**Kick-off: low-profile steering servo**

Our customers who build radio-controlled cars want a low-profile digital servo with metal gears. Their new chassis have no height for a standard one. We expect to make 30,000 a year.

**Fit.** The body drops into a chassis opening of 41.5 × 21 mm, which has a relief at one end, 8 mm wide and 4 mm deep, for the lead. Four mounting holes of 4.6 mm stand on 49.5 × 10 mm. The output is the usual 25-tooth spline, 5.9 mm across, with a central M3 screw. Supply a horn that takes the steering link anywhere from 18 to 22 mm off the axis, in steps. The body may be 28 mm high, not counting the spline. The mass limit is 50 g with the lead, without the horn.

**Supply and signal.** 4.8 to 6 V, through a three-way receiver plug at 2.54 mm pitch. Neutral is a 1520 µs pulse. The draw may not exceed 18 W at 6 V.

**Performance at 6 V**
- Stall torque: at least 0.8 N·m
- Steady hold: 0.25 N·m without time limit
- Speed: 60° in 0.10 s or less, unloaded
- Travel: at least 50° each way
- Free play at the output: 1° at most

Wheels jam and cars crash. The output must stand 1.07 N·m without damage, also when it is driven against the end of its movement.

**Use.** Dry tracks, from −10 °C. Water resistance isn't asked for.

**Our shop.** We cut small gears, machine metal and mould plastics. Our finest hob is module 0.3, and we can't hone a bore under 3 mm.

The designer's answer:

**A ratio between two limits**

Speed and torque pull the gear ratio in opposite directions. I take a motor of 24,000 rpm at 6 V, with 1.6 Ω and 2.35 mN·m per ampere. Sixty degrees in 0.10 s is 100 rpm, so the ratio must stay under 240:1, and lower still once grease drags.

Bridge, shunt and lead bring the circuit to 1.85 Ω. A stalled motor would then draw 6 / 1.85 = 3.2 A, or 19.5 W, which is over the 18 W allowed. The board therefore limits the mean current to 2.9 A, and the motor gives 2.9 × 2.35 = 6.8 mN·m. If the train passes only 68 %, 0.8 N·m needs at least 173:1. I settle on 203:1.

The motor is coreless. Its rotor's inertia counts 203² times at the output, about 41,000-fold, so leaving the iron out of the rotor helps every reversal.

**Four stages under a low roof**

The motor stands at one end, 15 mm across and 15 mm long, with the first two gears above it and the output at the other end. A motor 20 mm long would give more torque, but the body's 25.4 mm over the gears would grow to 30.4 mm, over the 28 mm limit.

Three stages would save an axis. At 68 % for four stages, three pass about 75 %, so 0.8 N·m needs 157:1. The last wheel can't do much more than 3.8:1 in this width, which leaves 6.4:1 for each of the other two. That is 58 teeth on a 9-tooth pinion, 17.8 mm across at module 0.3. Such wheels fill the body's width and force the axes into one line. The centre distances add up to 29.8 mm, and with the motor's radius and the output wheel's at the ends the row is about 45 mm long. The opening is 41.5 mm.

So there are four stages: 9:30, 9:36 and 9:36 at module 0.3, then 10:38 at module 0.4. The axes zigzag between motor and output, and the wheels overlap at different heights, at least 0.35 mm apart.

**Gears this shop can make**

Nine teeth at 25° pressure angle would be undercut without correction, so every pinion has a profile shift of +0.3. The 25° angle also thickens the wheels' tooth roots.

The usual compound gear runs on a pin. A 9-tooth pinion here has a root diameter of 2.13 mm. A 1.2 mm bore would leave 0.47 mm of wall, and we couldn't hone it. Each pinion but the motor's is therefore solid 16MnCr5, turned with its own journals, hobbed, case-hardened and ground. The journals run with 0.012 mm of play in bushes: bought sintered bronze of 1.2 mm for the first two gears, reamed brass of 2.0 mm for the third. The pinion's teeth run on as stubs into a broached hole in the wheel, so torque passes by form as well as by the press.

The first two wheels are 7075-T6, hobbed and hard anodised. Aluminium would save mass in the last two meshes as well, but there I estimate 850 to 890 MPa of contact pressure at 0.935 N·m, which is at the edge of what 7075 takes without denting and over its fatigue limit. At 1.07 N·m it would be 7 % higher. The second wheel sees about 790 MPa at stall, under that edge, but about 970 MPa where a single pair of teeth carries the load, which is over it. It may dent, and repeated full stalls will wear it out. It must therefore be steel before release, which adds 0.4 g and brings the servo to 49.9 g. The model still has it in aluminium.

The third wheel and the output gear are therefore 16MnCr5, hardened like the pinions. At the 2.8 and 5 mm that aluminium ones would have, they would bring the servo to 53 g. They are 1.8 and 3 mm wide, and a 3 mm bore above the coupler's socket takes another 0.5 g out of the output gear, which leaves 49.5 g. At 1.07 N·m both meshes see about 1,600 MPa, and nearly 2,000 MPa where a single pair of teeth carries the load. Case-hardened steel stands about 2,400 MPa in rare overloads.

The output gear is one piece with its journals and spline. The spline's pitch equals module 5.6 / 25 = 0.22, too fine for our hobs, so a form tool strokes the gaps into a relief groove below them. That is done before hardening. The M3 thread, the stop pin's hole and the third wheel's broached hole are masked from the carbon, so that they can still be sized afterwards, and the journals are ground last.

**Output bearings and end stops**

Three shielded ball bearings, 6 × 10 × 2.5 mm, carry the output, one below its wheel and two above. At 1.07 N·m the teeth press with 155 N, of which 62 N reaches the upper pair. A link in the horn's innermost hole, 16 mm out, pulls with 67 N and adds about 112 N through its overhang. The sum is near 174 N if both line up. I expect a static rating of about 200 N for each bearing, to be confirmed with the supplier.

The controller stops at 60° each way. If it is driven further, a hardened 2 mm pin in the output wheel meets a post in the top cover at about 95°, before the potentiometer's own end at 110°. The pin stands 5.3 mm from the axis, so it presses with 1.07 / 0.0053 = 202 N. About 132 N of that reaches the upper pair. If a crash drives it there and the link's 112 N lines up, the sum is 244 N, over the 200 N I expect one bearing to stand. A larger one wouldn't pass the stop posts, so the second of the same size sits on top and shares the load: even two thirds of the sum is only 163 N. It raises the cover round the spline from 25.3 to 27.8 mm. A 1 mm rib ties each post to its corner column, 0.3 mm outside the pin's path. I estimate 98 MPa of tension in the post, against about 110 MPa for damp PA6-GF30. That margin is thin.

**Getting heat out**

Holding 0.31 N·m at 72 % efficiency takes 0.9 A, and 0.9² × 1.6 = 1.3 W in the winding. A nylon body would keep that in. The middle of the case is therefore milled 6061 aluminium, anodised, with a bored pocket that surrounds 6.8 mm of the motor's length, and heat paste in the gap. A stall puts 13.5 W into the winding, so the firmware must throttle it after about a second.

**Slack and centre distances**

The potentiometer sits under the output and is turned directly through an acetal coupler, so the controller reads the output's own angle. What remains is slack in the train. The tooth gaps, each divided by the ratio after it, come to 0.26 + 0.11 + 0.03 + 0.01 = 0.4° at the spline. Bushes and bearings add about 0.3°.

The gear axes are held between two mouldings of PA6-GF30, a deck below and the top cover above. Two 1.5 mm pegs on the deck enter ribbed sockets in the cover before any journal meets its bush. The cover's rim stands 0.1 mm off the middle case, so the screws clamp the deck first. The moulded seats need tighter limits than general moulding tolerances: ±0.035 mm on diameter for the bushes and ±0.05 mm for the bearings.

At 30,000 a year moulds are justified for the covers, deck, coupler and horn. The label and the board's foam pad are die-cut, and the lead's grommet is pressed in rubber.

**Wiring and assembly**

The control board lies in a rebate of the middle case, under the potentiometer. Two wires run to the motor and three to the potentiometer. The latter have a loop of slack, so they can be soldered on the bench and the board swings clear of the screws. The lead leaves the end wall at the output end. The bottom cover and middle case pinch its grommet, and ribs stand behind the grommet's inner flange.

The gearbox is built upwards on the deck: lower bushes, motor, output gear, third, first and second gear, the two upper bearings, then the top cover with its bushes. It is turned over for the middle case, potentiometer, board, grommet and bottom cover. Four 2 × 18 mm screws go in from below and form their threads in the top cover. The same four screws open it for service.

**Against the memo**

- Opening: met. The body is 40.9 × 20.3 mm, and the grommet stands out 2.9 mm into the 4 mm relief.
- Mounting holes, spline, M3 screw and plug: met.
- 4.8 to 6 V and 1520 µs neutral: open. The model has only the bare board, so circuit and firmware must be worked out and tested at both voltages.
- Height: met, 25.4 mm over the gears' highest boss, and 27.8 mm round the spline.
- Mass: too close to call. I calculate 49.5 g with the lead, and 49.9 g with the second wheel in steel. The first samples are to be weighed, and if they exceed 50 g, the middle case must get lighter.
- Horn: met, with holes at 16, 19, 22 and 25 mm.
- Draw: met only as a mean by calculation, 2.9 A × 6 V = 17.4 W. Short peaks can reach 3.2 A, or 19.5 W, which is over the limit. The board must hold those down too, unless the buyer says that the mean counts. With so little in hand the current limit is to be tested.
- Stall torque: met by calculation, 0.94 N·m at 68 %.
- Speed: not shown from rest. The free motor gives 0.085 s, and I expect 0.09 s with grease, both at full speed. The run-up must be worked out from the rotor's inertia, and if the total passes 0.10 s, the ratio must come down.
- Travel: met, 60° each way.
- Steady 0.25 N·m: 0.73 A and 0.85 W in the winding. Whether it can last without limit isn't shown until the temperature is worked out and tested.
- 1.07 N·m without damage: not met while the second wheel is aluminium, which may dent. The steel flanks see nearly 2,000 of about 2,400 MPa, and an upper bearing at most 163 of the 200 N I expect it to stand. The stop posts have little in hand, at 98 of about 110 MPa under a steady load. The blow of a crash must still be worked out, and the posts made thicker if they can't take it. All four must be tested, and repeated full stalls will wear out the second wheel until it is steel too.
- Free play: 0.7° at nominal sizes, but not met by every piece. I expect about 3 % of a lot to exceed 1°, and the final test must sort them out.
- −10 °C: to be tested, and not met by every piece. With aluminium wheels throughout I would expect about 2 % to run tight there, and with the two steel ones, which shrink less, it will be more. The test must show whether teeth or bushes bind, and those need more play, at the cost of more rejects for free play.
- 30,000 a year: the processes suit it. Cost hasn't been worked out.

The model that follows doesn't yet have the added play for cold days. It can be set on the first samples.

design.py (build123d, millimetres) builds the pieces and their assembly, and ends with product, the parts list, where each made piece names the folder of its shop programs. Its other words: bodies: what moves as one, the first standing still; joins: how the copies of a body hold; joints: a tree, each at 0 in the pose drawn; couples: gears, screws, belts and cables; cables: drawn only; order: each copy with the way it comes from, and how far; show: about six seconds of the product at work; stands: false if it is held, hung or bolted down; mounted: what a wall, door or bench holds; beside: lies by the product; part_of: the larger machine; yearly: how many are made in a year; spec: the ratings, loads, sizes and flows of such a product; drives: what moves each axis; tools: tool points with their payload; tolerances: datums, sizes and fits that matter, by piece. Part 1 of 2:

FILE: design.py
"""Low-profile digital servo: coreless motor, four spur stages, potentiometer feedback, 25-tooth output spline."""
import functools
import math

from build123d import *


# The servo's own frame: x along the case toward the lead, z along the output axis, z = 0 under the bottom cover.
# ---------------------------------------------------------------- case
LENGTH, WIDTH, CORNER = 40.9, 20.3, 1.1
SEAM_LOW, SEAM_HIGH, EDGE_BREAK = 3.2, 10.0, 0.15
SEAM_GAP = 0.1  # under the top cover's rim, so that the screws clamp the deck first
DRAFT, COVER_DRAFT, CORE_DRAFT = 1.0, 1.5, 0.5
ROOT_R = 0.3  # in the mouldings' inside corners
ROOF, EAVES, ROOF_FLAT, ROOF_EDGE = 24.3, 22.9, (-4.0, 10.5), 0.65
EAR_Z, EAR_T, EAR_TIP, EAR_W = 16.0, 2.2, 27.3, 18.3
MOUNT_PITCH, MOUNT_D, MOUNT_SLOT = (49.5, 10.0), 4.6, 3.3  # standard-size servo mounting pattern
RIB_W, RIB_H, RIB_TIP = 1.7, (1.4, 0.8), 24.6  # high at the wall, and at the tip
TURRET_TOP, TURRET_D, TURRET_LEDGE, TURRET_FOOT, TURRET_HOLE = 27.8, 9.8, 12.2, 13.0, 6.3
PLATFORM_X, PLATFORM, PLATFORM_TOP, PLATFORM_DRAFT = -11.2, (11.8, 17.0), 25.2, 12
LABEL, LABEL_R, LABEL_T, LABEL_Z = (10.4, 15.6), 1.0, 0.1, 25.0
BOSS_D, BOSS_TOP, BUMP_D, BUMP_AT = 3.6, 25.4, 2.8, (-4.6, 3.1)
NOTCH, NOTCH_H = 4.8, 0.9
WALL, END_WALL, CEILING, HEADROOM = 1.1, 1.0, 23.1, 23.6
FLOOR = 0.9
SCREW_PITCH, SCREW_D, SCREW_L, SCREW_SEAT = (36.0, 15.4), 2.0, 18, 1.4
SCREW_HEAD, SCREW_HOLE, SCREW_PILOT, SCREW_BOSS = (3.4, 1.3), 2.2, 1.7, 1.9
BAY_X, BAY_W, BAY_CORNER, BAY_R = (-2.3, 18.7), 16.8, 4.8, 2.1  # the room for the electronics
REBATE, REBATE_TOP = 0.6, 5.0  # the board's seat
LUG, LUG_X, LUG_CORNER, LUG_END = (1.2, 0.9), (1.0, 6.5, 12.0), (16.4, 6.0), -5.0  # the bottom cover's lugs under the board
SLIP = 0.05  # a side, where case parts locate each other

# ---------------------------------------------------------------- gear train
# Each stage: module, pinion teeth, wheel teeth, centre distance
STAGES = [(0.3, 9, 30, 5.85), (0.3, 9, 36, 6.75), (0.3, 9, 36, 6.75), (0.4, 10, 38, 9.7)]
# The finest hob is module 0.3, so the pinions have 9 and 10 teeth where finer trains have 12
PRESSURE_ANGLE, PINION_SHIFT, PINION_ADDENDUM = 25, 0.3, 0.9  # 25 degrees thickens the aluminium wheels' roots
RATIOS = [wheel / pinion for _, pinion, wheel, _ in STAGES]  # 203 : 1 in all
CENTRES = [centres for *_, centres in STAGES]
BACKLASH, WHEEL_BACKLASH = (0.025, 0.025, 0.02, 0.035), (0.02, 0.02, 0.02, 0)  # off each stage's pinion, and off its wheel
BUSH_BAND, PILOT_BAND, BEARING_BAND = 0.035, 0.04, 0.05  # plus or minus, on the diameters of their moulded seats
PRESS = 0.02  # interference of the wheels' broached holes
OUTPUT_X, MOTOR_X = 11.25, -11.7
THIRD_AXIS_ANGLE, SECOND_AXIS_ANGLE = 165.5, 174.5
# Bores under 3 can't be honed, so each pinion is solid, and turns on ground journals of its own instead of on a pin
# By gear, first to third: where its pinion's teeth start and end, and how far its lower and upper journal reach
PINION_Z = {1: (19.2, 22.7), 2: (18.05, 22.45), 3: (12.85, 21.1)}
JOURNALS = {1: (1.4, 1.4), 2: (1.7, 1.7), 3: (2.1, 3.4)}
# By gear: where its wheel starts, its width, and the diameter of the stubs that it is pressed on
WHEEL = {1: (19.2, 1.0, 2.9), 2: (21.45, 1.0, 2.9), 3: (19.3, 1.8, 4.3)}
SMALL_BUSH, PIN_BUSH = (1.2, 2.5, 1.4), (2.0, 2.8, 1.8)  # bore, outside, length
BUSHES = {1: SMALL_BUSH, 2: SMALL_BUSH, 3: PIN_BUSH}
PLAY, END_FLOAT = 0.012, 0.15  # of a journal in its bush; of a gear between its thrust faces
TIP, JOURNAL_R = (0.15, 0.3), 0.1  # a journal's lead-in, across and along; the radius at its root
BUSH_PROUD, BUSH_WALL, BUSH_GRIP = 0.1, 0.9, 0.03  # beyond its boss; the nylon round it; its interference there
MOTOR_PINION_Z, MOTOR_PINION_L, MOTOR_PINION_BORE, MOTOR_PINION_GRIP = 18.85, 1.7, 1.0, 0.012

# ---------------------------------------------------------------- output gear
SPLINE_TEETH, SPLINE_D, SPLINE_ROOT, SPLINE_TOP = 25, 5.9, 5.3, 31.6  # 25T servo spline
SPLINE_TOOTH = (0.84, 0.32)  # a tooth's width at root and tip, in pitches
RELIEF_Z, RELIEF_W, RELIEF_D = 26.8, 0.6, 5.2  # the groove that the spline's broach runs out in
HORN_THREAD, THREAD_DEPTH, DRILL_DEPTH, THREAD_MOUTH = 3.0, 6.0, 7.5, 3.9
BEARING, BEARING_PLAY = (6.0, 10.0, 2.5), 0.01  # MR106ZZ in its narrow width
LOWER_BEARING_Z, UPPER_BEARING_Z = 10.15, 21.6
BEARINGS_Z = (LOWER_BEARING_Z, UPPER_BEARING_Z, UPPER_BEARING_Z + BEARING[2])  # two share the load above the wheel
END_PLAY, END_RIB = 0.1, 0.3  # over the upper bearing, and the width of the three crush ribs that take it up
OUTPUT_Z, OUTPUT_W, HUB_D = 14.95, 3.0, 7.0
SOCKET_D, SOCKET_FLAT, SOCKET_R, SOCKET_DEPTH = 4.4, 1.7, 0.8, 3.0  # the coupler's D-shaped socket
HOLLOW_D, HOLLOW_TOP = 3.0, 22.0  # the bore above the socket, which saves mass
CRUSH, SLIDE_CRUSH, CRUSH_R = 0.04, 0.015, 0.25  # how far a rib stands into what it grips, or slides on; its radius
FLUTE_R, FLUTE_DEPTH, FLUTE_PITCH = 0.8, 0.2, 36  # the flutes between the coupler's outer ribs
STOP_R, STOP_D, STOP_L, STOP_SWING, STOP_POST = 5.3, 2.0, 6, 95, 3.0
STOP_CORE, STOP_TIE = 7.7, (6.6, 1.0)  # where the posts' coring starts; their tie ribs, off the centre line and thick
STOP_GRIP = 0.008  # the stop pin is a light press, as it stands close under the teeth
TRAVEL = 60

# ---------------------------------------------------------------- deck, motor, potentiometer, board
DECK_T, HOOD_T, HOOD_X = 1.0, 1.2, -15.3
PEGS, PEG_D, PEG_L = [(-14.2, 7.3), (2.8, -8.0)], 1.5, 4.0  # on hood and deck, they dowel the top cover
MOTOR_D, MOTOR_L, MOTOR_FACE, MOTOR_SHAFT = 15.0, 15.0, 16.1, 1.5
MOTOR_NOSE, MOTOR_TAIL, MOTOR_HOLES, MOTOR_TAGS = (5.0, 1.5), (6.0, 1.0), 10.0, (3.6, 3.0)
MOTOR_SCREW, MOTOR_KNURL = (1.6, 3), (6, 0.04)  # the knurl: its ridges, and their height
POT_Z, POT_D, POT_H, POT_BUSH, POT_FLANGE = 9.0, 11.0, 3.2, (5.0, 0.9), 0.8
POT_TAG, POT_TAGS, POT_SWING = 1.2, (-1.8, 0, 1.8), 220
POT_SHAFT, POT_FLAT, POT_EAR_R, POT_EAR_ANGLE = 2.0, 1.5, 7.3, 132
POT_SCREW, POT_SCREW_HEAD = (1.6, 4.0), (2.8, 0.9)
BOARD_Z, BOARD_T = 4.0, 0.8
PAD, PAD_R, PAD_T = (11.0, 11.0), 2.0, 1.5  # squeezed by a third, it holds the board on the cover's lugs
# Solder holes in the servo's frame: the lead (signal, plus, minus), the motor, the potentiometer
LEAD_PADS = [(13.6, y) for y in (-2.3, 0, 2.3)]
MOTOR_PADS = [(x, -2.2) for x in (2.5, 8.3)]
POT_PADS = [(-1.2, y) for y in (3.2, 4.8, 6.4)]
POT_LOOP_Y, POT_LOOP_Z = -4.5, (6.7, 7.4, 8.1)  # where the potentiometer's wires turn back, one above the other

# ---------------------------------------------------------------- lead, grommet, plug
LEAD_Z, CORE_D = 2.3, 1.2
NECK, COLLAR, COLLAR_T, NOSE_L = (5.4, 2.8), (6.8, 3.8), 1.2, 1.7
SQUEEZE = 0.4  # by which the notch pinches the grommet's neck onto the lead
FLANGE, FLANGE_T, FLANGE_RIB = (8.0, 1.7), 1.2, (0.9, 2.2)  # the grommet's inner flange; the ribs behind it, and where they start
PLUG, PLUG_PITCH, PLUG_SKIRT = (14.0, 7.8, 2.6), 2.54, 5.5  # three-way receiver plug
PLUG_AT, PLUG_ALONG, PLUG_ACROSS = (21.1, 31.1, 13.0), (-0.87, 0.16, -0.47), (0.29, 0.94, -0.21)
LOOP = [(-0.2, 2.1, 55.0), (-1.0, 8.3, 58.7), (-1.7, 15.3, 59.8), (-0.7, 22.5, 58.3), (1.7, 28.7, 56.1), (3.6, 33.2, 53.1)]
COIL = [(4.2, 37.2, 48.6), (0.0, 38.7, 41.2), (-2.4, 30.6, 41.1), (4.5, 27.7, 44.5), (8.3, 34.2, 42.0), (4.7, 35.7, 36.2), (4.1, 27.9, 36.4),
        (11.0, 25.3, 40.8), (14.3, 31.5, 38.3), (11.1, 33.0, 31.3), (10.7, 24.8, 29.5), (16.6, 22.2, 34.4), (19.2, 28.7, 33.1), (15.4, 30.5, 27.0),
        (14.9, 22.7, 25.3), (21.9, 20.7, 28.7), (24.4, 27.3, 26.9), (20.3, 29.3, 20.9), (20.4, 21.8, 17.8), (27.8, 19.7, 20.1), (30.4, 26.7, 19.6)]

# ---------------------------------------------------------------- horn
HORN_HOLES, HORN_HOLE_D, HORN_TIP_R, HORN_W = (16, 19, 22, 25), 1.4, 3.6, 12.6
HORN_HUB_D, HORN_ARM_Z, HORN_ARM_T, HORN_TOP = 8.6, 3.4, 2.2, 7.2
HORN_HUMP, HORN_FLANK, HORN_DISH, HORN_DISH_Z = (9.6, 4.6), 35, (8.6, 6.0), 5.1
HORN_SOCKET, HORN_BORE = 3.5, 3.1
HORN_GRIP, HORN_GRIP_EVERY = 0.03, 5  # every fifth groove is so much narrower than the spline's tooth, the others fit it exactly
HORN_AT, HORN_ANGLE, HORN_SCREW_AT = (-25, 30), 125, (-22, 42)


def polar(origin, radius, angle):
    return origin[0] + radius * math.cos(math.radians(angle)), origin[1] + radius * math.sin(math.radians(angle))


def bearing_to(a, b):
    return math.degrees(math.atan2(b[1] - a[1], b[0] - a[0]))


def apex(a, b, from_a, from_b):
    """The point at those distances from a and b, to the right of the line from a to b."""
    base = math.dist(a, b)
    return polar(a, from_a, bearing_to(a, b) - math.degrees(math.acos((from_a**2 + base**2 - from_b**2) / (2 * from_a * base))))


# The five axes: 0 is the motor, 1 to 3 are the compound gears, 4 is the output.
AXES = {0: (MOTOR_X, 0), 4: (OUTPUT_X, 0)}
AXES[3] = polar(AXES[4], CENTRES[3], THIRD_AXIS_ANGLE)
AXES[2] = polar(AXES[3], CENTRES[2], SECOND_AXIS_ANGLE)
AXES[1] = apex(AXES[0], AXES[2], CENTRES[0], CENTRES[1])  # under the label platform
# Each pinion is turned so that its teeth lie in the gaps of the wheel that it drives.
TURNS = {4: 0}
for k in (3, 2, 1, 0):
    line = bearing_to(AXES[k + 1], AXES[k])
    TURNS[k] = line + 180 + 180 / STAGES[k][1] + (line - TURNS[k + 1]) * RATIOS[k]
SCREWS = [(i * SCREW_PITCH[0] / 2, j * SCREW_PITCH[1] / 2) for i in (-1, 1) for j in (-1, 1)]
POT_EARS = [polar((0, 0), POT_EAR_R, side * POT_EAR_ANGLE) for side in (-1, 1)]
ROOM = (LENGTH - 2 * END_WALL, WIDTH - 2 * WALL)
DECK_TOP, HOOD_TOP = SEAM_HIGH + DECK_T, MOTOR_FACE + HOOD_T
RIM_Z, PEG_Z = SEAM_HIGH + SEAM_GAP, (HOOD_TOP, DECK_TOP)
JOURNAL_D = BEARING[0] + 0.004  # k5
# By gear: the ends of its journals, and the faces of its lower and its upper bush; the third gear's upper one stands back over the second wheel
JOURNAL_ENDS = {k: (start - JOURNALS[k][0], end + JOURNALS[k][1]) for k, (start, end) in PINION_Z.items()}
BUSH_FACES = {k: (start - END_FLOAT / 2, (JOURNAL_ENDS[k][1] - PIN_BUSH[2] if k == 3 else end) + END_FLOAT / 2) for k, (start, end) in PINION_Z.items()}
BOARD_TOP, BOARD_GROW = BOARD_Z + BOARD_T, REBATE - 3 * SLIP
GROMMET_NECK = LENGTH / 2 - BAY_X[1] - REBATE + SLIP  # its length, through the middle case's end wall
UP, DOWN = (Align.CENTER, Align.CENTER, Align.MIN), (Align.CENTER, Align.CENTER, Align.MAX)


# ================================================================ sketches
def level(z):
    return Plane.XY.offset(z)


def lean(height, angle):
    return height * math.tan(math.radians(angle))


def tip_d(form):
    return form["module"] * (form["teeth"] + 2 * form["addendum"] + 2 * form["shift"])


def root_d(form):
    return form["module"] * (form["teeth"] - 2.5 + 2 * form["shift"])


def involute(angle):
    return math.tan(angle) - angle


def tooth_flank(form, tip=None, root=None):
    """One involute flank from root to tip, as (radius, degrees off the tooth's middle)."""
    pressure, pitch = math.radians(PRESSURE_ANGLE), form["module"] * form["teeth"] / 2
    base, tip, root = pitch * math.cos(pressure), (tip or tip_d(form)) / 2, (root or root_d(form)) / 2
    half = (form["module"] * (math.pi / 2 + 2 * form["shift"] * math.tan(pressure)) - form["backlash"]) / (2 * pitch) + involute(pressure)
    start = max(base, root)
    flank = [(r, math.degrees(half - involute(math.acos(base / r)))) for r in (start + (tip - start) * part for part in (0, 0.12, 0.35, 0.65, 1))]
    return [(root, flank[0][1])] * (root < start) + flank


def toothed(form, **sizes):
    """A gear's outline, with a tooth on +x."""
    flank, teeth, at = tooth_flank(form, **sizes), form["teeth"], lambda r, a: polar((0, 0), r, a)
    (root, foot), (tip, land) = flank[0], flank[-1]
    with BuildSketch(mode=Mode.PRIVATE) as outline:
        with BuildLine():
            for middle in (360 * k / teeth for k in range(teeth)):
                for side in (-1, 1):
                    points = [at(r, middle + side * a) for r, a in flank]
                    if len(points) == 6:
                        Line(*points[:2])
                    ThreePointArc(*points[-5:-2])
                    ThreePointArc(*points[-3:])
                ThreePointArc(at(tip, middle - land), at(tip, middle), at(tip, middle + land))
                ThreePointArc(at(root, middle + foot), at(root, middle + 180 / teeth), at(root, middle + 360 / teeth - foot))
        make_face()
    return outline.sketch


def spline_corners(tip=SPLINE_D + 2 * SLIP, root=SPLINE_ROOT, grip=0.0):
    """The spline's V teeth between two diameters, with a land at tip and root; grip thins every fifth."""
    width = lambda d: SPLINE_TOOTH[0] + (SPLINE_TOOTH[1] - SPLINE_TOOTH[0]) * (d - SPLINE_ROOT) / (SPLINE_D - SPLINE_ROOT)
    half = lambda d, k: 180 / SPLINE_TEETH * width(d) - math.degrees(grip / d) * (k % HORN_GRIP_EVERY == 0)
    tooth = ((root, -1), (tip, -1), (tip, 1), (root, 1))
    return [polar((0, 0), d / 2, 360 / SPLINE_TEETH * k + side * half(d, k)) for k in range(SPLINE_TEETH) for d, side in tooth]


def pinion_form(stage):
    module, teeth, _, _ = STAGES[stage]
    return {"module": module, "teeth": teeth, "shift": PINION_SHIFT, "addendum": PINION_ADDENDUM, "backlash": BACKLASH[stage]}


def wheel_form(stage):
    """The wheel takes what is left of the profile shift that the centre distance asks for."""
    (module, pinion, teeth, centres), pressure = STAGES[stage], math.radians(PRESSURE_ANGLE)
    working = math.acos(module * (pinion + teeth) / 2 * math.cos(pressure) / centres)
    shift = (pinion + teeth) * (involute(working) - involute(pressure)) / (2 * math.tan(pressure)) - PINION_SHIFT
    return {"module": module, "teeth": teeth, "shift": round(shift, 2), "addendum": 1, "backlash": WHEEL_BACKLASH[stage]}


def flatted(diameter, flat, corner=0.0):
    """A circle with a flat on +x, so far from its centre."""
    with BuildSketch(mode=Mode.PRIVATE) as outline:
        Circle(diameter / 2)
        with Locations((flat, 0)):
            Rectangle(diameter, 2 * diameter, align=(Align.MIN, Align.CENTER), mode=Mode.SUBTRACT)
        if corner:
            fillet(outline.vertices().filter_by_position(Axis.X, flat - 0.01, flat + 0.01), corner)
    return outline.sketch


def bay_corners(grow=0.0):
    """The electronics bay's outline, its corners cut off beside the case screws."""
    x0, x1, y, cut = BAY_X[0] - grow, BAY_X[1] + grow, BAY_W / 2 + grow, BAY_CORNER + 2 * lean(grow, 22.5) * math.cos(math.pi / 4)
    return [(x0, -y), (x1 - cut, -y), (x1, cut - y), (x1, y - cut), (x1 - cut, y), (x0, y)]


def bay(grow=0.0):
    with BuildSketch(mode=Mode.PRIVATE) as outline:
        Polygon(*bay_corners(grow), align=None)
        fillet(outline.vertices(), BAY_R + grow)
    return outline.sketch


def roof_line(drop=0.0):
    """The top cover seen from the side: flat in the middle, curving down to the motor end and sloping to the lead end."""
    end, top, low = LENGTH / 2, ROOF - drop, EAVES - drop
    with BuildSketch(mode=Mode.PRIVATE) as outline:
        with BuildLine():
            Polyline((-end, low), (-end, SEAM_HIGH), (end, SEAM_HIGH), (end, low), (ROOF_FLAT[1], top), (ROOF_FLAT[0], top))
            TangentArc((ROOF_FLAT[0], top), (-end, low), tangent=(-1, 0))
        make_face()
        fillet(outline.vertices().group_by(Axis.Y)[-1].sort_by(Axis.X)[-1], 10)
    return outline.sketch


def roof_rim(solid, eaves):
    """The edges in which a roof meets its walls."""
    high = [edge for edge in solid.edges() if edge.bounding_box().min.Z > eaves - 0.1]
    return [edge for edge in high if edge.bounding_box().size.Y < WIDTH / 2 or abs(edge.center().X) > ROOM[0] / 2 - WALL]


def drafted(outline, root, tip, angle=DRAFT):
    """An outline extruded from one height to another, its sides leaning in on the way (out, if the angle is negative)."""
    way = (0, 0, math.copysign(1, tip - root))
    prisms = []
    for face in outline.faces():
        with BuildPart(mode=Mode.PRIVATE) as prism:
            extrude(Pos(0, 0, root) * face, abs(tip - root), dir=way)
            draft(prism.faces() - prism.faces().filter_by(Plane.XY), Plane((0, 0, root), z_dir=way), angle)
        prisms.append(prism.part)
    return prisms


def post(at, diameter, root, tip):
    """A round boss with draft and a radius at its root, from the root's height to the tip's."""
    r, rise = diameter / 2, math.copysign(ROOT_R, tip - root)
    with BuildPart(mode=Mode.PRIVATE) as boss:
        with BuildSketch(Plane.XZ):
            with BuildLine():
                Polyline((r, root + rise), (r - lean(abs(tip - root - rise), DRAFT), tip), (0, tip), (0, root), (r + ROOT_R, root))
                RadiusArc((r + ROOT_R, root), (r, root + rise), 1.1 * rise)
            make_face()
        revolve(axis=Axis.Z)
    return Pos(*at) * boss.part


def turned(*profile):
    """A solid of revolution about z, from (radius, z) corners."""
    with BuildPart(mode=Mode.PRIVATE) as solid:
        with BuildSketch(Plane.XZ):
            Polygon(*profile, align=None)
        revolve(axis=Axis.Z)
    return solid.part


def seat(at, diameter, mouth, bottom, lead=0.15):
    """A straight bore with a lead-in at its mouth."""
    way, r = math.copysign(1, bottom - mouth), diameter / 2
    return Pos(*at) * turned((0, mouth), (r + lead, mouth), (r, mouth + way * lead), (r, bottom), (0, bottom))


def bush_boss(k, end, root):
    """The boss for gear k's lower (0) or upper (1) bush, which stands a little proud of it as the thrust face."""
    return post(AXES[k], BUSHES[k][1] + 2 * BUSH_WALL, root, BUSH_FACES[k][end] + (2 * end - 1) * BUSH_PROUD)


def bush_seat(k, end, past):
    """The bush stops on the seat's floor; a smaller hole, to so far past the journal's tip, takes that tip."""
    (bore, outside, length), face, way = BUSHES[k], BUSH_FACES[k][end], 2 * end - 1
    rooms = [seat(AXES[k], outside - BUSH_GRIP, face + way * BUSH_PROUD, face + way * length)]
    if way * (JOURNAL_ENDS[k][end] - face) > length:
        rooms.append(seat(AXES[k], bore + 2 * SLIP, face, JOURNAL_ENDS[k][end] + way * past))
    return rooms


# ================================================================ case
@functools.cache
def top_cover_skin():
    with BuildPart(mode=Mode.PRIVATE) as skin:
        with BuildSketch(mode=Mode.PRIVATE) as plan:
            RectangleRounded(LENGTH, WIDTH, CORNER)
        add(drafted(plan.sketch, RIM_Z, ROOF + 1, COVER_DRAFT))
        with BuildSketch(Plane.XZ):
            add(roof_line())
        extrude(amount=WIDTH, both=True, mode=Mode.INTERSECT)
        fillet(roof_rim(skin.part, EAVES), ROOF_EDGE)
        # under the ears the end walls lean the other way, with the core
        under = LENGTH / 2 - 0.1
        with Locations((0, 0, RIM_Z)):
            Box(LENGTH, EAR_W, EAR_Z - RIM_Z, align=UP)
        with BuildSketch(Plane.XZ):
            Polygon((under - lean(EAR_Z - SEAM_HIGH, 0.6), SEAM_HIGH), (EAR_TIP, SEAM_HIGH), (EAR_TIP, EAR_Z), (under, EAR_Z), align=None)
            mirror(about=Plane.YZ)
        extrude(amount=EAR_W / 2, both=True, mode=Mode.SUBTRACT)
        # ears, each with two open holes and a rib
        with BuildSketch(mode=Mode.PRIVATE) as ears:
            Rectangle(2 * EAR_TIP, EAR_W)
            fillet(ears.vertices(), 0.9)
            with GridLocations(*MOUNT_PITCH, 2, 2):
                Circle(MOUNT_D / 2, mode=Mode.SUBTRACT)
            with GridLocations(2 * EAR_TIP, MOUNT_PITCH[1], 2, 2):
                Rectangle(MOUNT_D, MOUNT_SLOT, mode=Mode.SUBTRACT)
            fillet([v for v in ears.vertices() if abs(v.X) > EAR_TIP - 0.01 and abs(v.Y) < MOUNT_PITCH[1] / 2 + MOUNT_SLOT], 0.3)
        add(drafted(ears.sketch, EAR_Z, EAR_Z + EAR_T))
        with BuildPart(mode=Mode.PRIVATE) as ribs:
            foot = EAR_Z + EAR_T
            with BuildSketch(mode=Mode.PRIVATE) as plan:
                SlotOverall(2 * RIB_TIP, RIB_W)
            add(drafted(plan.sketch, foot, foot + 2 * RIB_H[0], 3))
            with BuildSketch(Plane.XZ):
                Polygon((0, foot), (RIB_TIP, foot), (RIB_TIP, foot + RIB_H[1]), (ROOM[0] / 2, foot + RIB_H[0]), (0, foot + RIB_H[0]), align=None)
            extrude(amount=RIB_W, both=True, mode=Mode.INTERSECT)
            split(bisect_by=Plane.YZ.offset(ROOM[0] / 2))
            fillet(ribs.edges().filter_by(lambda e: e.bounding_box().min.Z > foot + RIB_H[1] / 2 and e.center().X > LENGTH / 2), 0.25)
            mirror(about=Plane.YZ)
        add(ribs.part)
        # turret round the second upper bearing
        with Locations(AXES[4]):
            add(turned((0, EAVES), (TURRET_FOOT / 2, EAVES), (TURRET_LEDGE / 2, TURRET_TOP - 0.35), (TURRET_D / 2 + 0.1, TURRET_TOP - 0.3), (TURRET_D / 2, TURRET_TOP), (0, TURRET_TOP)))
        # label platform, with the bump over the second gear's bush; boss over the third gear's
        with BuildSketch(mode=Mode.PRIVATE) as plan:
            with Locations((PLATFORM_X, 0)):
                RectangleRounded(*PLATFORM, 1.5)
            SlotCenterPoint((BUMP_AT[0] - BUMP_D, BUMP_AT[1]), BUMP_AT, BUMP_D)
            fillet([v for v in plan.vertices() if abs(v.X - PLATFORM_X - PLATFORM[0] / 2) < 0.01 and abs(v.Y - BUMP_AT[1]) < BUMP_D], 0.6)
        add(drafted(plan.sketch, PLATFORM_TOP, EAVES, -PLATFORM_DRAFT))
        with Locations((*AXES[3], BOSS_TOP)):
            Cone(BOSS_D / 2 + 0.15, BOSS_D / 2, BOSS_TOP - HEADROOM, align=DOWN)
        for top in (BOSS_TOP, PLATFORM_TOP):
            fillet(skin.faces().filter_by(Plane.XY).filter_by_position(Axis.Z, top - 0.01, top + 0.01).edges(), 0.3)
        with BuildSketch(mode=Mode.PRIVATE) as plan:
            with Locations((PLATFORM_X, 0)):
                RectangleRounded(LABEL[0] + 0.2, LABEL[1] + 0.2, LABEL_R + 0.1)
        add(drafted(plan.sketch, LABEL_Z, PLATFORM_TOP, -5), mode=Mode.SUBTRACT)
    return skin.part


@functools.cache
def gear_room():
    """The hollow of the top cover, less all that stands in it"""
    with BuildPart(mode=Mode.PRIVATE) as room:
        with BuildSketch(mode=Mode.PRIVATE) as plan:
            RectangleRounded(*ROOM, 0.5)
        add(drafted(plan.sketch, SEAM_HIGH, CEILING, CORE_DRAFT))
        with BuildSketch(Plane.XZ):
            add(roof_line(WALL))
        extrude(amount=WIDTH, both=True, mode=Mode.INTERSECT)
        fillet(roof_rim(room.part, EAVES - WALL), ROOT_R)
        with BuildSketch(mode=Mode.PRIVATE) as plan:
            with Locations((PLATFORM_X - 1, 0)):
                RectangleRounded(PLATFORM[0] - 4, PLATFORM[1] - 2.6, 1)
        add(drafted(plan.sketch, EAVES - 2 * WALL, HEADROOM))
        # corner columns for the case screws; their ends clamp the deck on the middle case
        with BuildSketch(mode=Mode.PRIVATE) as plan:
            with GridLocations(SCREW_PITCH[0] + 2 * SCREW_BOSS, SCREW_PITCH[1] + 2 * SCREW_BOSS, 2, 2):
                RectangleRounded(4 * SCREW_BOSS, 4 * SCREW_BOSS, SCREW_BOSS)
        add(drafted(plan.sketch, DECK_TOP, ROOF, -CORE_DRAFT), mode=Mode.SUBTRACT)
        # sockets, in which three crush ribs centre the deck's pegs; joined to the side walls, the first also to its corner column
        for (x, y), foot, reach in zip(PEGS, PEG_Z, (2 * PEG_D, 0)):
            with BuildSketch(mode=Mode.PRIVATE) as plan:
                with Locations((x - reach / 2, y + math.copysign(PEG_D, y))):
                    RectangleRounded(2 * PEG_D + reach, 4 * PEG_D, 0.9 * PEG_D)
            add(drafted(plan.sketch, foot + END_FLOAT, ROOF, -CORE_DRAFT), mode=Mode.SUBTRACT)
            r, mouth = PEG_D / 2 + SLIP, foot + END_FLOAT
            add(Pos(x, y) * turned((0, mouth), (r + 0.25, mouth), (r, mouth + 0.25), (r, foot + PEG_L), (r - 0.1, EAVES - WALL), (0, EAVES - WALL)))
            with Locations((x, y, mouth + 0.3)):
                with PolarLocations(PEG_D / 2 - CRUSH + CRUSH_R, 3, 90):
                    Cylinder(CRUSH_R, ROOF - mouth, align=UP, mode=Mode.SUBTRACT)
        # ring round the upper bearing, and the two posts that cradle the stop pin
        add(post(AXES[4], BEARING[1] + 2.4, ROOF, UPPER_BEARING_Z), mode=Mode.SUBTRACT)
        with BuildSketch(mode=Mode.PRIVATE) as plan:
            with Locations(Location(AXES[4], STOP_SWING)):
                with Locations((BEARING[1] / 2 + 0.2, STOP_D / 4)):
                    Rectangle((WIDTH - BEARING[1]) / 2 - 0.5, STOP_POST, align=(Align.MIN, Align.MIN))
                with Locations((STOP_R, 0)):
                    Circle(STOP_D / 2 + SLIP, mode=Mode.SUBTRACT)
                with Locations((STOP_CORE, STOP_D / 4 + STOP_POST / 2)):  # cored toward the wall, against sink
                    Rectangle(WIDTH / 2, STOP_POST / 2, align=(Align.MIN, Align.CENTER), mode=Mode.SUBTRACT)
            with Locations((OUTPUT_X - STOP_POST / 2, STOP_TIE[0])):  # a rib outside the pin's way ties each post to its corner column
                Rectangle(SCREW_PITCH[0] / 2 - OUTPUT_X + STOP_POST / 2, STOP_TIE[1], align=(Align.MIN, Align.MIN))
            fillet(plan.vertices().sort_by_distance((OUTPUT_X - STOP_D / 2, STOP_TIE[0], 0))[0], ROOT_R)
            mirror(about=Plane.XZ)
        add(drafted(plan.sketch, OUTPUT_Z + OUTPUT_W + 0.45, ROOF, -CORE_DRAFT), mode=Mode.SUBTRACT)
        with BuildSketch(mode=Mode.PRIVATE) as plan:  # the ring joins both ribs, and leaves no slit
            with Locations(AXES[4]):
                Rectangle(2 * STOP_POST, 2 * STOP_TIE[0] + STOP_TIE[1])
        add(drafted(plan.sketch, UPPER_BEARING_Z, ROOF, -CORE_DRAFT), mode=Mode.SUBTRACT)
        # bosses and seats for the upper bushes; the third gear's journal thrusts on the floor of its seat
        for k in BUSHES:
            add(bush_boss(k, 1, ROOF), mode=Mode.SUBTRACT)
            add(bush_seat(k, 1, END_FLOAT / 2))
        # the two upper bearings' seat; three ribs on its shoulder crush, and leave the output no end play
        shoulder = UPPER_BEARING_Z + 2 * BEARING[2] + END_PLAY
        add(seat(AXES[4], BEARING[1], UPPER_BEARING_Z, shoulder, 0.3))
        with Locations((*AXES[4], shoulder)):
            with PolarLocations(BEARING[1] / 2, 3):
                Box(1.2, END_RIB, END_PLAY + CRUSH, align=DOWN, mode=Mode.SUBTRACT)
        with Locations((*AXES[4], OUTPUT_Z)):
            Cylinder(BEARING[1] / 2 - 1, shoulder + 0.15 - OUTPUT_Z, align=UP)
            Cylinder(TURRET_HOLE / 2, TURRET_TOP - OUTPUT_Z, align=UP)
        for x, y in SCREWS:
            add(Pos(x, y) * turned((0, DECK_TOP), (SCREW_HOLE / 2, DECK_TOP), (SCREW_PILOT / 2 + 0.04, DECK_TOP + 0.6), (SCREW_PILOT / 2 - 0.06, EAVES - WALL), (0, EAVES - WALL)))
    return room.part


def make_top_cover():
    with BuildPart() as cover:
        add(top_cover_skin())
        add(gear_room(), mode=Mode.SUBTRACT)
    return cover.part


def make_label():
    with BuildPart() as label:
        with BuildSketch():
            RectangleRounded(*LABEL, LABEL_R)
        extrude(amount=LABEL_T)
    return label.part


def make_middle_case():
    with BuildPart() as case:
        with BuildSketch(level(SEAM_LOW)):
            RectangleRounded(LENGTH, WIDTH, CORNER)
            add(bay(), mode=Mode.SUBTRACT)
            with Locations(SCREWS):
                Circle(SCREW_HOLE / 2, mode=Mode.SUBTRACT)
        extrude(amount=SEAM_HIGH - SEAM_LOW)
        chamfer([edge for face in case.faces().filter_by(Plane.XY) for edge in face.outer_wire().edges()], EDGE_BREAK)
        add(seat(AXES[0], MOTOR_D + 2 * SLIP, SEAM_HIGH, SEAM_LOW, 0.3), mode=Mode.SUBTRACT)  # with a lead-in for the motor
        with BuildSketch(level(SEAM_LOW)):
            add(bay(REBATE))
        extrude(amount=REBATE_TOP - SEAM_LOW, mode=Mode.SUBTRACT)
        with Locations((LENGTH / 2, 0, LEAD_Z)):
            Box(4 * WALL, *NECK, mode=Mode.SUBTRACT)
    return case.part


@functools.cache
def bottom_cover_skin():
    with BuildPart(mode=Mode.PRIVATE) as skin:
        with BuildSketch(mode=Mode.PRIVATE) as plan:
            RectangleRounded(LENGTH, WIDTH, CORNER)
        add(drafted(plan.sketch, SEAM_LOW, 0))
        fillet(skin.edges().group_by(Axis.Z)[0], 0.4)
        with BuildSketch(mode=Mode.PRIVATE) as plan:
            with GridLocations(LENGTH, WIDTH, 2, 2):
                RectangleRounded(2 * NOTCH, 2 * NOTCH, 2.2)
        add(drafted(plan.sketch, NOTCH_H, 0, -5), mode=Mode.SUBTRACT)
        with Locations([(x, y, SCREW_SEAT) for x, y in SCREWS]):  # counterbores
            Cylinder(SCREW_HEAD[0] / 2 + 0.1, SCREW_SEAT, align=DOWN, mode=Mode.SUBTRACT)
    return skin.part


def make_bottom_cover():
    with BuildPart() as cover:
        add(bottom_cover_skin())
        with BuildSketch(mode=Mode.PRIVATE) as plan:  # tray
            RectangleRounded(*ROOM, 0.5)
            with GridLocations(LENGTH, WIDTH, 2, 2):
                RectangleRounded(2 * (NOTCH + FLOOR), 2 * (NOTCH + FLOOR), 2.2 + FLOOR, mode=Mode.SUBTRACT)
        add(drafted(plan.sketch, SEAM_LOW, FLOOR), mode=Mode.SUBTRACT)
        fillet(cover.faces().filter_by(Plane.XY).filter_by_position(Axis.Z, FLOOR - 0.01, FLOOR + 0.01).sort_by(SortBy.AREA)[-1].edges(), ROOT_R)
        with Locations((*AXES[0], NOTCH_H + FLOOR)):  # room for the motor's brush cap
            Cylinder(MOTOR_D / 2 + 0.2, SEAM_LOW, align=UP, mode=Mode.SUBTRACT)
        # lugs enter the middle case and carry the board; those at the sides are ribs that stand on the wall
        edge = BAY_W / 2 + REBATE - SLIP
        with BuildSketch(mode=Mode.PRIVATE) as plan:
            with Locations([(x, edge) for x in LUG_X]):
                Rectangle(*LUG, align=(Align.CENTER, Align.MAX))
            with Locations(Location(LUG_CORNER, -45)):
                Rectangle(2 * LUG[0], 2 * LUG[1])
            mirror(about=Plane.XZ)
            with Locations((BAY_X[0] - REBATE + SLIP, LUG_END)):
                Rectangle(LUG[1], 2 * LUG[0], align=(Align.MIN, Align.CENTER))
            add(bay(REBATE - SLIP), mode=Mode.INTERSECT)
        add(drafted(plan.sketch, FLOOR, BOARD_Z, CORE_DRAFT))
        with BuildSketch(mode=Mode.PRIVATE) as plan:
            with Locations([(x, edge) for x in LUG_X]):
                Rectangle(LUG[0], LUG[1])
            # two more stand behind the grommet's flange, so that it can't fold back and pull through
            with Locations((LENGTH / 2 - GROMMET_NECK - FLANGE_T - SLIP, FLANGE_RIB[1])):
                Rectangle(FLANGE_RIB[0], NOTCH / 2 + FLOOR, align=(Align.MAX, Align.MIN))
            mirror(about=Plane.XZ)
        add(drafted(plan.sketch, FLOOR, SEAM_LOW, CORE_DRAFT))
        with Locations((LENGTH / 2, 0, LEAD_Z)):
            Box(4 * WALL, *NECK, mode=Mode.SUBTRACT)
        with Locations(SCREWS):
            Cylinder(SCREW_HOLE / 2, SEAM_LOW, align=UP, mode=Mode.SUBTRACT)
    return cover.part


def motor_pocket():
    return post(AXES[0], MOTOR_D + 0.3, SEAM_HIGH, MOTOR_FACE)


def make_gear_deck():
    """Carries the motor, the lower bushes, the lower bearing and the potentiometer"""
    with BuildPart() as deck:
        with BuildSketch(mode=Mode.PRIVATE) as plan:
            RectangleRounded(ROOM[0] - 2 * SLIP, ROOM[1] - 2 * SLIP, 0.6)
        add(drafted(plan.sketch, SEAM_HIGH, DECK_TOP))
        with BuildSketch(mode=Mode.PRIVATE) as plan:  # a lip locates it in the middle case
            add(bay(-SLIP))
            add(bay(-SLIP - 0.9), mode=Mode.SUBTRACT)
            with Locations((AXES[3][0] + 1, 0)):
                Rectangle(LENGTH, WIDTH, align=(Align.MIN, Align.CENTER), mode=Mode.SUBTRACT)
        add(drafted(plan.sketch, SEAM_HIGH, SEAM_HIGH - 1.2))
        # sump under the lower bearing, with the potentiometer's pads, and a nose against the bay's end
        with BuildSketch(mode=Mode.PRIVATE) as plan:
            with Locations(AXES[4]):
                Circle(BEARING[1] / 2 + 1.2)
                Rectangle(BAY_X[1] - SLIP - OUTPUT_X, 3, align=(Align.MIN, Align.CENTER))
                with Locations(POT_EARS):
                    Circle(1.8)
        add(drafted(plan.sketch, SEAM_HIGH, POT_Z))
        # hood over the motor, open at the end
        with BuildSketch(mode=Mode.PRIVATE) as plan:
            with Locations(AXES[0]):
                Circle(MOTOR_D / 2 + HOOD_T)
            with Locations((HOOD_X, 0)):
                Rectangle(WIDTH, WIDTH, align=(Align.MAX, Align.CENTER), mode=Mode.SUBTRACT)
        add(drafted(plan.sketch, DECK_TOP, HOOD_TOP, CORE_DRAFT))
        # pegs for the top cover, which they enter before any journal meets its bush
        for (x, y), foot in zip(PEGS, PEG_Z):
            add(Pos(x, y, foot) * turned((0, 0), (PEG_D / 2, 0), (PEG_D / 2, PEG_L - 1.2), (PEG_D / 2 - 0.3, PEG_L), (0, PEG_L)))
        # bosses under the gears, the bearing's boss, and the ribs that tie them
        for k, root in ((1, HOOD_TOP - 0.5), (2, DECK_TOP), (3, DECK_TOP)):
            add(bush_boss(k, 0, root))
        rib_top = LOWER_BEARING_Z + BEARING[2]
        add(post(AXES[4], BEARING[1] + 2.4, DECK_TOP, rib_top))
        for x, y in POT_EARS:
            add(post((OUTPUT_X + x, y), 3.6, DECK_TOP, rib_top))
        with BuildSketch(mode=Mode.PRIVATE) as plan:
            for a, b in ((AXES[2], AXES[3]), (AXES[3], AXES[4])):
                with Locations(Location(a, bearing_to(a, b))):
                    Rectangle(math.dist(a, b), 1.0, align=(Align.MIN, Align.CENTER))
        add(drafted(plan.sketch, DECK_TOP, rib_top - 0.4))
        # the motor's pocket, pilot and screw holes
        add(motor_pocket(), mode=Mode.SUBTRACT)
        with Locations((MOTOR_X - MOTOR_D / 2, 0, SEAM_HIGH)):
            Box(4, 9, DECK_T, align=UP, mode=Mode.SUBTRACT)
        add(seat(AXES[0], MOTOR_NOSE[0] + SLIP, MOTOR_FACE, HOOD_TOP, 0.2), mode=Mode.SUBTRACT)
        with Locations([(MOTOR_X, side * MOTOR_HOLES / 2, MOTOR_FACE) for side in (-1, 1)]):
            Cylinder(0.9, HOOD_T, align=UP, mode=Mode.SUBTRACT)
        # seats
        for k, past in ((1, 0), (2, 0.5), (3, END_FLOAT)):  # the second gear's hole opens into the motor's pocket
            add(bush_seat(k, 0, past), mode=Mode.SUBTRACT)
        add(seat(AXES[4], BEARING[1], rib_top, LOWER_BEARING_Z, 0.3), mode=Mode.SUBTRACT)
        with Locations((*AXES[4], LOWER_BEARING_Z)):
            Cylinder(BEARING[1] / 2 - 1, LOWER_BEARING_Z - SEAM_HIGH, align=DOWN, mode=Mode.SUBTRACT)
        # the potentiometer floats in its hole until the coupler has centred it and its screws are tight
        add(seat(AXES[4], POT_BUSH[0] + 4 * SLIP, POT_Z, LOWER_BEARING_Z, 0.3), mode=Mode.SUBTRACT)
        for x, y in POT_EARS:
            add(seat((OUTPUT_X + x, y), 0.8 * POT_SCREW[0], POT_Z, rib_top, 0.2), mode=Mode.SUBTRACT)
        with BuildSketch(level(SEAM_HIGH)):  # the case screws pass in open corners
            with GridLocations(SCREW_PITCH[0] + 2 * SCREW_HOLE, SCREW_PITCH[1] + 2 * SCREW_HOLE, 2, 2):
                RectangleRounded(3 * SCREW_HOLE, 3 * SCREW_HOLE, SCREW_HOLE / 2)
        extrude(amount=DECK_T, mode=Mode.SUBTRACT)
    return deck.part


def make_grommet():
    """Along z from the outer face of the case; its neck lies in the notch between bottom cover and middle case."""
    with BuildPart() as grommet:
        with BuildSketch(mode=Mode.PRIVATE) as plan:
            RectangleRounded(*COLLAR, 0.9)
        add(drafted(plan.sketch, 0, COLLAR_T, 3))
        fillet(grommet.edges().group_by(Axis.Z)[-1], 0.45)
        with BuildSketch(mode=Mode.PRIVATE) as plan:
            RectangleRounded(NECK[0] + 0.2, NECK[1], 0.8)
        add(drafted(plan.sketch, COLLAR_T, COLLAR_T + NOSE_L, 3))
        fillet(grommet.edges().group_by(Axis.Z)[-1], 0.4)
        with BuildSketch():
            Rectangle(NECK[0], NECK[1] + SQUEEZE)
        extrude(amount=-GROMMET_NECK)
        with BuildSketch(level(-GROMMET_NECK)):  # inner flange
            Rectangle(*NECK)
            Rectangle(*FLANGE)
        extrude(amount=-FLANGE_T)
        with BuildSketch():
            SlotOverall(3 * CORE_D, CORE_D)
        extrude(amount=COLLAR_T + NOSE_L, both=True, mode=Mode.SUBTRACT)
    return grommet.part


# ================================================================ gears, all
def make_motor_pinion():
    with BuildPart() as pinion:
        extrude(toothed(pinion_form(0)), MOTOR_PINION_L, dir=(0, 0, 1))
        add(seat((0, 0), MOTOR_PINION_BORE, MOTOR_PINION_L, 0, 0.1), mode=Mode.SUBTRACT)
    return pinion.part


def pinion_profile(k):
    """A pinion's turned outline as (radius, z), from the journal at the wheel's end, over stubs and teeth, to the other."""
    (wheel_z, width, stub), journal, tip = WHEEL[k], (BUSHES[k][0] - PLAY) / 2, tip_d(pinion_form(k)) / 2
    way = 1 if wheel_z == PINION_Z[k][0] else -1
    (first, last), (front, back) = JOURNAL_ENDS[k][::way], PINION_Z[k][::way]
    return [(journal - TIP[0], first), (journal, first + way * TIP[1]), (journal, front), (stub / 2 - 0.15, front), (stub / 2, front + way * 0.15), (stub / 2, front + way * width),
            (tip, front + way * width), (tip, back), (journal, back), (journal, last - way * TIP[1]), (journal - TIP[0], last)]


def compound_pinion(k):
    """Solid with its journals. Its teeth run on, turned down to stubs, through the wheel, which stops on their shoulder."""
    profile, (start, end) = pinion_profile(k), PINION_Z[k]
    with BuildPart() as pinion:
        add(turned((0, profile[0][1]), *profile, (0, profile[-1][1])))
        fillet(pinion.edges().filter_by(GeomType.CIRCLE).filter_by(lambda e: e.radius < BUSHES[k][0] / 2 and start - 0.01 < e.arc_center.Z < end + 0.01), JOURNAL_R)
        with BuildSketch(level(start)):
            Circle(tip_d(pinion_form(k)))
            add(toothed(pinion_form(k), tip=tip_d(pinion_form(k)) + SLIP), mode=Mode.SUBTRACT)
        extrude(amount=end - start, mode=Mode.SUBTRACT)
    return pinion.part


def stub_hole(k):
    """The toothed hole that takes the pinion's stubs; its root is the next stock drill."""
    return dict(form=pinion_form(k), tip=WHEEL[k][2] - PRESS, root=math.ceil(20 * root_d(pinion_form(k)) + 1) / 20)


def compound_wheel(k):
    with BuildPart() as wheel:
        with BuildSketch():
            add(toothed(wheel_form(k - 1)))
            add(toothed(**stub_hole(k)), mode=Mode.SUBTRACT)
        extrude(amount=WHEEL[k][1])
    return wheel.part


def make_first_pinion():
    return compound_pinion(1)


def make_second_pinion():
    return compound_pinion(2)


def make_third_pinion():
    return compound_pinion(3)


def make_first_wheel():
    return compound_wheel(1)


def make_second_wheel():
    return compound_wheel(2)


def make_third_wheel():
    return compound_wheel(3)


def output_profile():
    """The output gear's turned outline as (radius, z), from the spline's end down over upper journal, hub and rim to the lower journal."""
    spline, journal, hub, rim, low = SPLINE_D / 2, JOURNAL_D / 2, HUB_D / 2, tip_d(wheel_form(3)) / 2, LOWER_BEARING_Z + BEARING[2]
    return [(spline - 0.2, SPLINE_TOP), (spline, SPLINE_TOP - 0.2), (spline, RELIEF_Z), (journal, RELIEF_Z - 0.3), (journal, UPPER_BEARING_Z), (hub, UPPER_BEARING_Z),
            (hub, OUTPUT_Z + OUTPUT_W), (rim, OUTPUT_Z + OUTPUT_W), (rim, OUTPUT_Z), (hub, OUTPUT_Z), (hub, low), (journal, low), (journal, LOWER_BEARING_Z + 0.3), (journal - 0.2, LOWER_BEARING_Z)]


def make_output_gear():
    """Wheel, both plain bearing journals and the spline are one piece."""
    with BuildPart() as gear:
        add(turned((0, SPLINE_TOP), *output_profile(), (0, LOWER_BEARING_Z)))
        with BuildSketch(level(OUTPUT_Z)):
            Circle(WIDTH / 2)
            add(toothed(wheel_form(3), tip=tip_d(wheel_form(3)) + SLIP), mode=Mode.SUBTRACT)
        extrude(amount=OUTPUT_W, mode=Mode.SUBTRACT)
        # the spline, and the relief under it
        with BuildSketch(level(RELIEF_Z)):
            Circle(HUB_D / 2)
            Circle(RELIEF_D / 2, mode=Mode.SUBTRACT)
        extrude(amount=RELIEF_W, mode=Mode.SUBTRACT)
        with BuildSketch(level(RELIEF_Z + RELIEF_W)):
            Circle(HUB_D / 2)
            Polygon(*spline_corners(), align=None, mode=Mode.SUBTRACT)
        extrude(amount=SPLINE_TOP - RELIEF_Z, mode=Mode.SUBTRACT)
        # M3 for the horn screw
        r, core, end = HORN_THREAD / 2, (HORN_THREAD - 0.5) / 2, SPLINE_TOP - DRILL_DEPTH
        add(turned((0, SPLINE_TOP), (THREAD_MOUTH / 2, SPLINE_TOP), (r, SPLINE_TOP - THREAD_MOUTH / 2 + r), (r, SPLINE_TOP - THREAD_DEPTH),
                   (core, SPLINE_TOP - THREAD_DEPTH), (core, end), (0, end - lean(core, 20))), mode=Mode.SUBTRACT)
        # the coupler's socket; its one flat faces the stop pin
        with BuildSketch(level(LOWER_BEARING_Z)):
            add(flatted(SOCKET_D, SOCKET_FLAT, SOCKET_R))
        extrude(amount=SOCKET_DEPTH, mode=Mode.SUBTRACT)
        chamfer(gear.faces().sort_by(Axis.Z)[0].inner_wires()[0].edges(), 0.2)
        add(turned((0, LOWER_BEARING_Z), (HOLLOW_D / 2, LOWER_BEARING_Z), (HOLLOW_D / 2, HOLLOW_TOP), (0, HOLLOW_TOP + lean(HOLLOW_D / 2, 20))), mode=Mode.SUBTRACT)
        add(seat((STOP_R, 0), STOP_D - STOP_GRIP, OUTPUT_Z, OUTPUT_Z + OUTPUT_W, 0.2), mode=Mode.SUBTRACT)
    return gear.part

def make_coupler():
    """A D inside a D, so it fits one way only. Crush ribs take up the play; the inner ones let the potentiometer's shaft slide along."""
    flat = POT_FLAT - POT_SHAFT / 2
    with BuildPart() as coupler:
        with BuildSketch():
            add(flatted(SOCKET_D + 2 * CRUSH, SOCKET_FLAT + CRUSH, SOCKET_R + CRUSH))
            with PolarLocations(SOCKET_D / 2 - FLUTE_DEPTH + FLUTE_R, 7, 2 * FLUTE_PITCH, 7 * FLUTE_PITCH):
                Circle(FLUTE_R, mode=Mode.SUBTRACT)
            with Locations((SOCKET_FLAT - FLUTE_DEPTH + FLUTE_R, 0)):
                Circle(FLUTE_R, mode=Mode.SUBTRACT)
            add(flatted(POT_SHAFT + 2 * SLIP, flat + SLIP), mode=Mode.SUBTRACT)
            with PolarLocations(POT_SHAFT / 2 - SLIDE_CRUSH + CRUSH_R, 2, 135, 180):
                Circle(CRUSH_R)
            with Locations([(flat - SLIDE_CRUSH + CRUSH_R, side * POT_SHAFT / 4) for side in (-1, 1)]):
                Circle(CRUSH_R)
        extrude(amount=SOCKET_DEPTH)
        add(turned((0, 0), (SOCKET_D, 0), (SOCKET_D / 2 + 0.1, SOCKET_DEPTH - 0.6), (SOCKET_FLAT - 0.1, SOCKET_DEPTH), (0, SOCKET_DEPTH)), mode=Mode.INTERSECT)
        Cone(POT_SHAFT / 2 + 0.3, flat - 0.1, 0.9, align=UP, mode=Mode.SUBTRACT)
    return coupler.part


def bush(bore, outside, length):
    with BuildPart() as ring:
        Cylinder(outside / 2, length, align=UP)
        Cylinder(bore / 2, length, align=UP, mode=Mode.SUBTRACT)
        chamfer(ring.edges().filter_by(GeomType.CIRCLE), 0.1)
    return ring.part


def make_pin_bush():
    # Its outside is knurled to hold in the nylon, and drawn plain
    return bush(*PIN_BUSH)


# ================================================================ horn
def make_horn():
    reach, deck = HORN_HOLES[-1], HORN_ARM_Z + HORN_ARM_T
    with BuildPart() as horn:
        with BuildSketch(mode=Mode.PRIVATE) as plan:
            slant = math.degrees(math.acos((HORN_W / 2 - HORN_TIP_R) / reach))
            with BuildLine():
                for side in (0, 180):
                    hub, tip = (0, 0), polar((0, 0), reach, side)
                    Line(polar(hub, HORN_W / 2, side - slant), polar(tip, HORN_TIP_R, side - slant))
                    CenterArc(tip, HORN_TIP_R, side - slant, 2 * slant)
                    Line(polar(tip, HORN_TIP_R, side + slant), polar(hub, HORN_W / 2, side + slant))
                    CenterArc(hub, HORN_W / 2, side + slant, 180 - 2 * slant)
            make_face()
        add(drafted(plan.sketch, HORN_ARM_Z, deck))
        # the hump over the hub: its flanks lean in to the crest
        with BuildSketch(mode=Mode.PRIVATE) as foot:
            add(plan.sketch)
            offset(amount=-0.15)
        with BuildPart(mode=Mode.PRIVATE) as hump:
            add(drafted(foot.sketch, deck, HORN_TOP, HORN_FLANK))
            with BuildSketch(Plane.XZ):
                Polygon((-HORN_HUMP[0], deck), (HORN_HUMP[0], deck), (HORN_HUMP[1], HORN_TOP), (-HORN_HUMP[1], HORN_TOP), align=None)
            extrude(amount=HORN_W, both=True, mode=Mode.INTERSECT)
        add(hump.part)
        add(post((0, 0), HORN_HUB_D, HORN_ARM_Z, 0))
        with BuildSketch():
            Polygon(*spline_corners(root=SPLINE_ROOT + SLIP, grip=HORN_GRIP), align=None)
        extrude(amount=HORN_SOCKET, mode=Mode.SUBTRACT)
        add(turned((0, 0), (SPLINE_D / 2 + 0.2, 0), (SPLINE_D / 2 - 0.4, 0.6), (HORN_BORE / 2, 0.6), (HORN_BORE / 2, HORN_DISH_Z), (HORN_DISH[1] / 2, HORN_DISH_Z), (HORN_DISH[1] / 2 + 0.02, HORN_DISH_Z + 0.5), (HORN_DISH[0] / 2, HORN_TOP), (0, HORN_TOP)), mode=Mode.SUBTRACT)
        with Locations([(side * r, 0, HORN_ARM_Z) for r in HORN_HOLES for side in (-1, 1)]):
            Cylinder(HORN_HOLE_D / 2, HORN_ARM_T, align=UP, mode=Mode.SUBTRACT)
    return horn.part


# ================================================================ electronics
def make_control_board():
    with BuildPart() as board:
        extrude(bay(BOARD_GROW), BOARD_T)
    return board.part


def make_insulating_pad():
    with BuildPart() as pad:
        with BuildSketch():
            RectangleRounded(*PAD, PAD_R)
        extrude(amount=PAD_T)
    return pad.part


# ================================================================ bought parts
def make_motor():
    """Can, standing magnet and brush cap, through which an anvil backs the shaft as the pinion is pressed on; z = 0 is the mounting face."""
    r, bore, back = MOTOR_D / 2, MOTOR_SHAFT / 2 + 0.02, MOTOR_TAIL[1] - MOTOR_L
    with BuildPart() as motor:
        add(turned((bore, MOTOR_NOSE[1]), (MOTOR_NOSE[0] / 2 - 0.2, MOTOR_NOSE[1]), (MOTOR_NOSE[0] / 2, MOTOR_NOSE[1] - 0.2), (MOTOR_NOSE[0] / 2, 0), (r - 0.3, 0), (r, -0.3), (r, back),
                   (MOTOR_TAIL[0] / 2, back), (MOTOR_TAIL[0] / 2, -MOTOR_L), (bore, -MOTOR_L), (bore, back + 0.8), (r - 0.9, back + 0.8), (r - 0.9, -2.4),
                   (r - 2.1, -2.4), (r - 2.1, back + 3.2), (bore, back + 3.2)))
        with Locations([(0, side * MOTOR_HOLES / 2) for side in (-1, 1)]):
            Cylinder(MOTOR_SCREW[0] / 2, 2.3, align=DOWN, mode=Mode.SUBTRACT)
        with Locations([(MOTOR_TAGS[0], side * MOTOR_TAGS[1], back) for side in (-1, 1)]):
            Box(1.4, 1.2, MOTOR_TAIL[1], align=DOWN)
    return motor.part


def make_motor_rotor():
    """Shaft, commutator, disc and the ironless winding. The pinion is a light press on the shaft's knurled end, and stops on its step."""
    r, shaft, pivot, back = MOTOR_D / 2, MOTOR_SHAFT / 2, (MOTOR_PINION_BORE + MOTOR_PINION_GRIP) / 2, MOTOR_TAIL[1] - MOTOR_L
    step = MOTOR_PINION_Z - MOTOR_FACE
    end = step + MOTOR_PINION_L
    with BuildPart() as rotor:
        add(turned((0, end), (pivot - 0.15, end), (pivot, end - 0.3), (pivot, step), (shaft, step), (shaft, back + 2.9), (r - 1.8, back + 2.9), (r - 1.8, -2.8), (r - 1.2, -2.8),
                   (r - 1.2, back + 2.1), (1.3, back + 2.1), (1.3, back + 0.9), (shaft, back + 0.9), (shaft, back - 0.4), (0, back - 0.4)))
        with BuildSketch(level(step)):
            with PolarLocations(pivot + MOTOR_KNURL[1] - 0.1, MOTOR_KNURL[0]):
                Circle(0.1)
        extrude(amount=MOTOR_PINION_L - 0.4)
    return rotor.part


def make_potentiometer():
    """z = 0 is the face that lies on the deck."""
    with BuildPart() as pot:
        Cylinder(POT_D / 2, POT_H, align=DOWN)
        Cylinder(POT_BUSH[0] / 2, POT_BUSH[1], align=UP)
        with BuildSketch():
            for ear in POT_EARS:
                SlotCenterPoint((ear[0] / 2, ear[1] / 2), ear, 3.4)
            with Locations(POT_EARS):
                Circle(POT_SCREW[0] / 2 + 0.1, mode=Mode.SUBTRACT)
        extrude(amount=-POT_FLANGE)
        with Locations([(-POT_D / 2, y, 0.7 - POT_H) for y in POT_TAGS]):
            Box(2 * POT_TAG, 0.9, 0.3)
        add(turned((0, 0.9 - POT_H), (POT_D / 2 - 1.2, 0.9 - POT_H), (POT_D / 2 - 1.2, -1), (POT_SHAFT / 2 + 0.02, -1), (POT_SHAFT / 2 + 0.02, 2), (0, 2)), mode=Mode.SUBTRACT)
    return pot.part


def make_potentiometer_shaft():
    start, end = LOWER_BEARING_Z - POT_Z - 0.2, LOWER_BEARING_Z + SOCKET_DEPTH - POT_Z - 0.3
    with BuildPart() as shaft:
        add(turned((0, 0.95 - POT_H), (POT_D / 2 - 1.5, 0.95 - POT_H), (POT_D / 2 - 1.5, -1.05), (POT_SHAFT / 2, -1.05), (POT_SHAFT / 2, start), (0, start)))
        with BuildSketch(level(start)):
            add(flatted(POT_SHAFT, POT_FLAT - POT_SHAFT / 2))
        extrude(amount=end - start)
    return shaft.part


def make_bearing_inner():
    bore, width = BEARING[0] / 2, BEARING[2]
    return turned((bore + 0.1, 0), (bore + 0.55, 0), (bore + 0.55, width), (bore + 0.1, width), (bore, width - 0.1), (bore, 0.1))


def make_bearing_outer():
    # The balls, their cage and the two shields are drawn as part of this ring
    race, outside, width = BEARING[0] / 2 + 0.55 + BEARING_PLAY / 2, BEARING[1] / 2, BEARING[2]
    return turned((outside - 0.6, 0), (outside - 0.1, 0), (outside, 0.1), (outside, width - 0.1), (outside - 0.1, width), (outside - 0.6, width), (outside - 0.6, width - 0.1),
                  (race, width - 0.1), (race, 0.1), (outside - 0.6, 0.1))


def pin(diameter, length):
    with BuildPart() as rod:
        Cylinder(diameter / 2, length, align=UP)
        chamfer(rod.edges().filter_by(GeomType.CIRCLE), diameter / 10)
    return rod.part


def pan_screw(diameter, length, head, height):
    with BuildPart() as screw:
        Cylinder(head / 2, height, align=UP)
        fillet(screw.edges().group_by(Axis.Z)[-1], 0.55 * height)
        Cylinder(diameter / 2, length, align=DOWN)
        chamfer(screw.edges().group_by(Axis.Z)[0], 0.12 * diameter)
        with BuildSketch(level(height)):
            Rectangle(0.55 * head, 0.14 * head)
            Rectangle(0.14 * head, 0.55 * head)
        extrude(amount=-0.65 * height, mode=Mode.SUBTRACT)
    return screw.part


def make_plug():
    """Along x from its rear face; two edges of the nose are bevelled as the key."""
    length, width, height = PLUG
    with BuildPart() as plug:
        with BuildSketch(Plane.YZ) as nose:
            Rectangle(width - 0.2, height - 0.1)
            chamfer(nose.vertices().group_by(Axis.Y)[0], 0.5)
        extrude(amount=length)
        Box(PLUG_SKIRT, width, height, align=(Align.MIN, Align.CENTER, Align.CENTER))
        with GridLocations(0, PLUG_PITCH, 1, 3):
            Box(2 * (length - 0.8), 1.9, 1.8, mode=Mode.SUBTRACT)
            Box(2 * length, 0.9, 0.9, mode=Mode.SUBTRACT)
        with Locations((length - 5, 0, height / 2)):
            with GridLocations(0, PLUG_PITCH, 1, 3):
                Box(3, 1.4, 1.2, mode=Mode.SUBTRACT)
    return plug.part
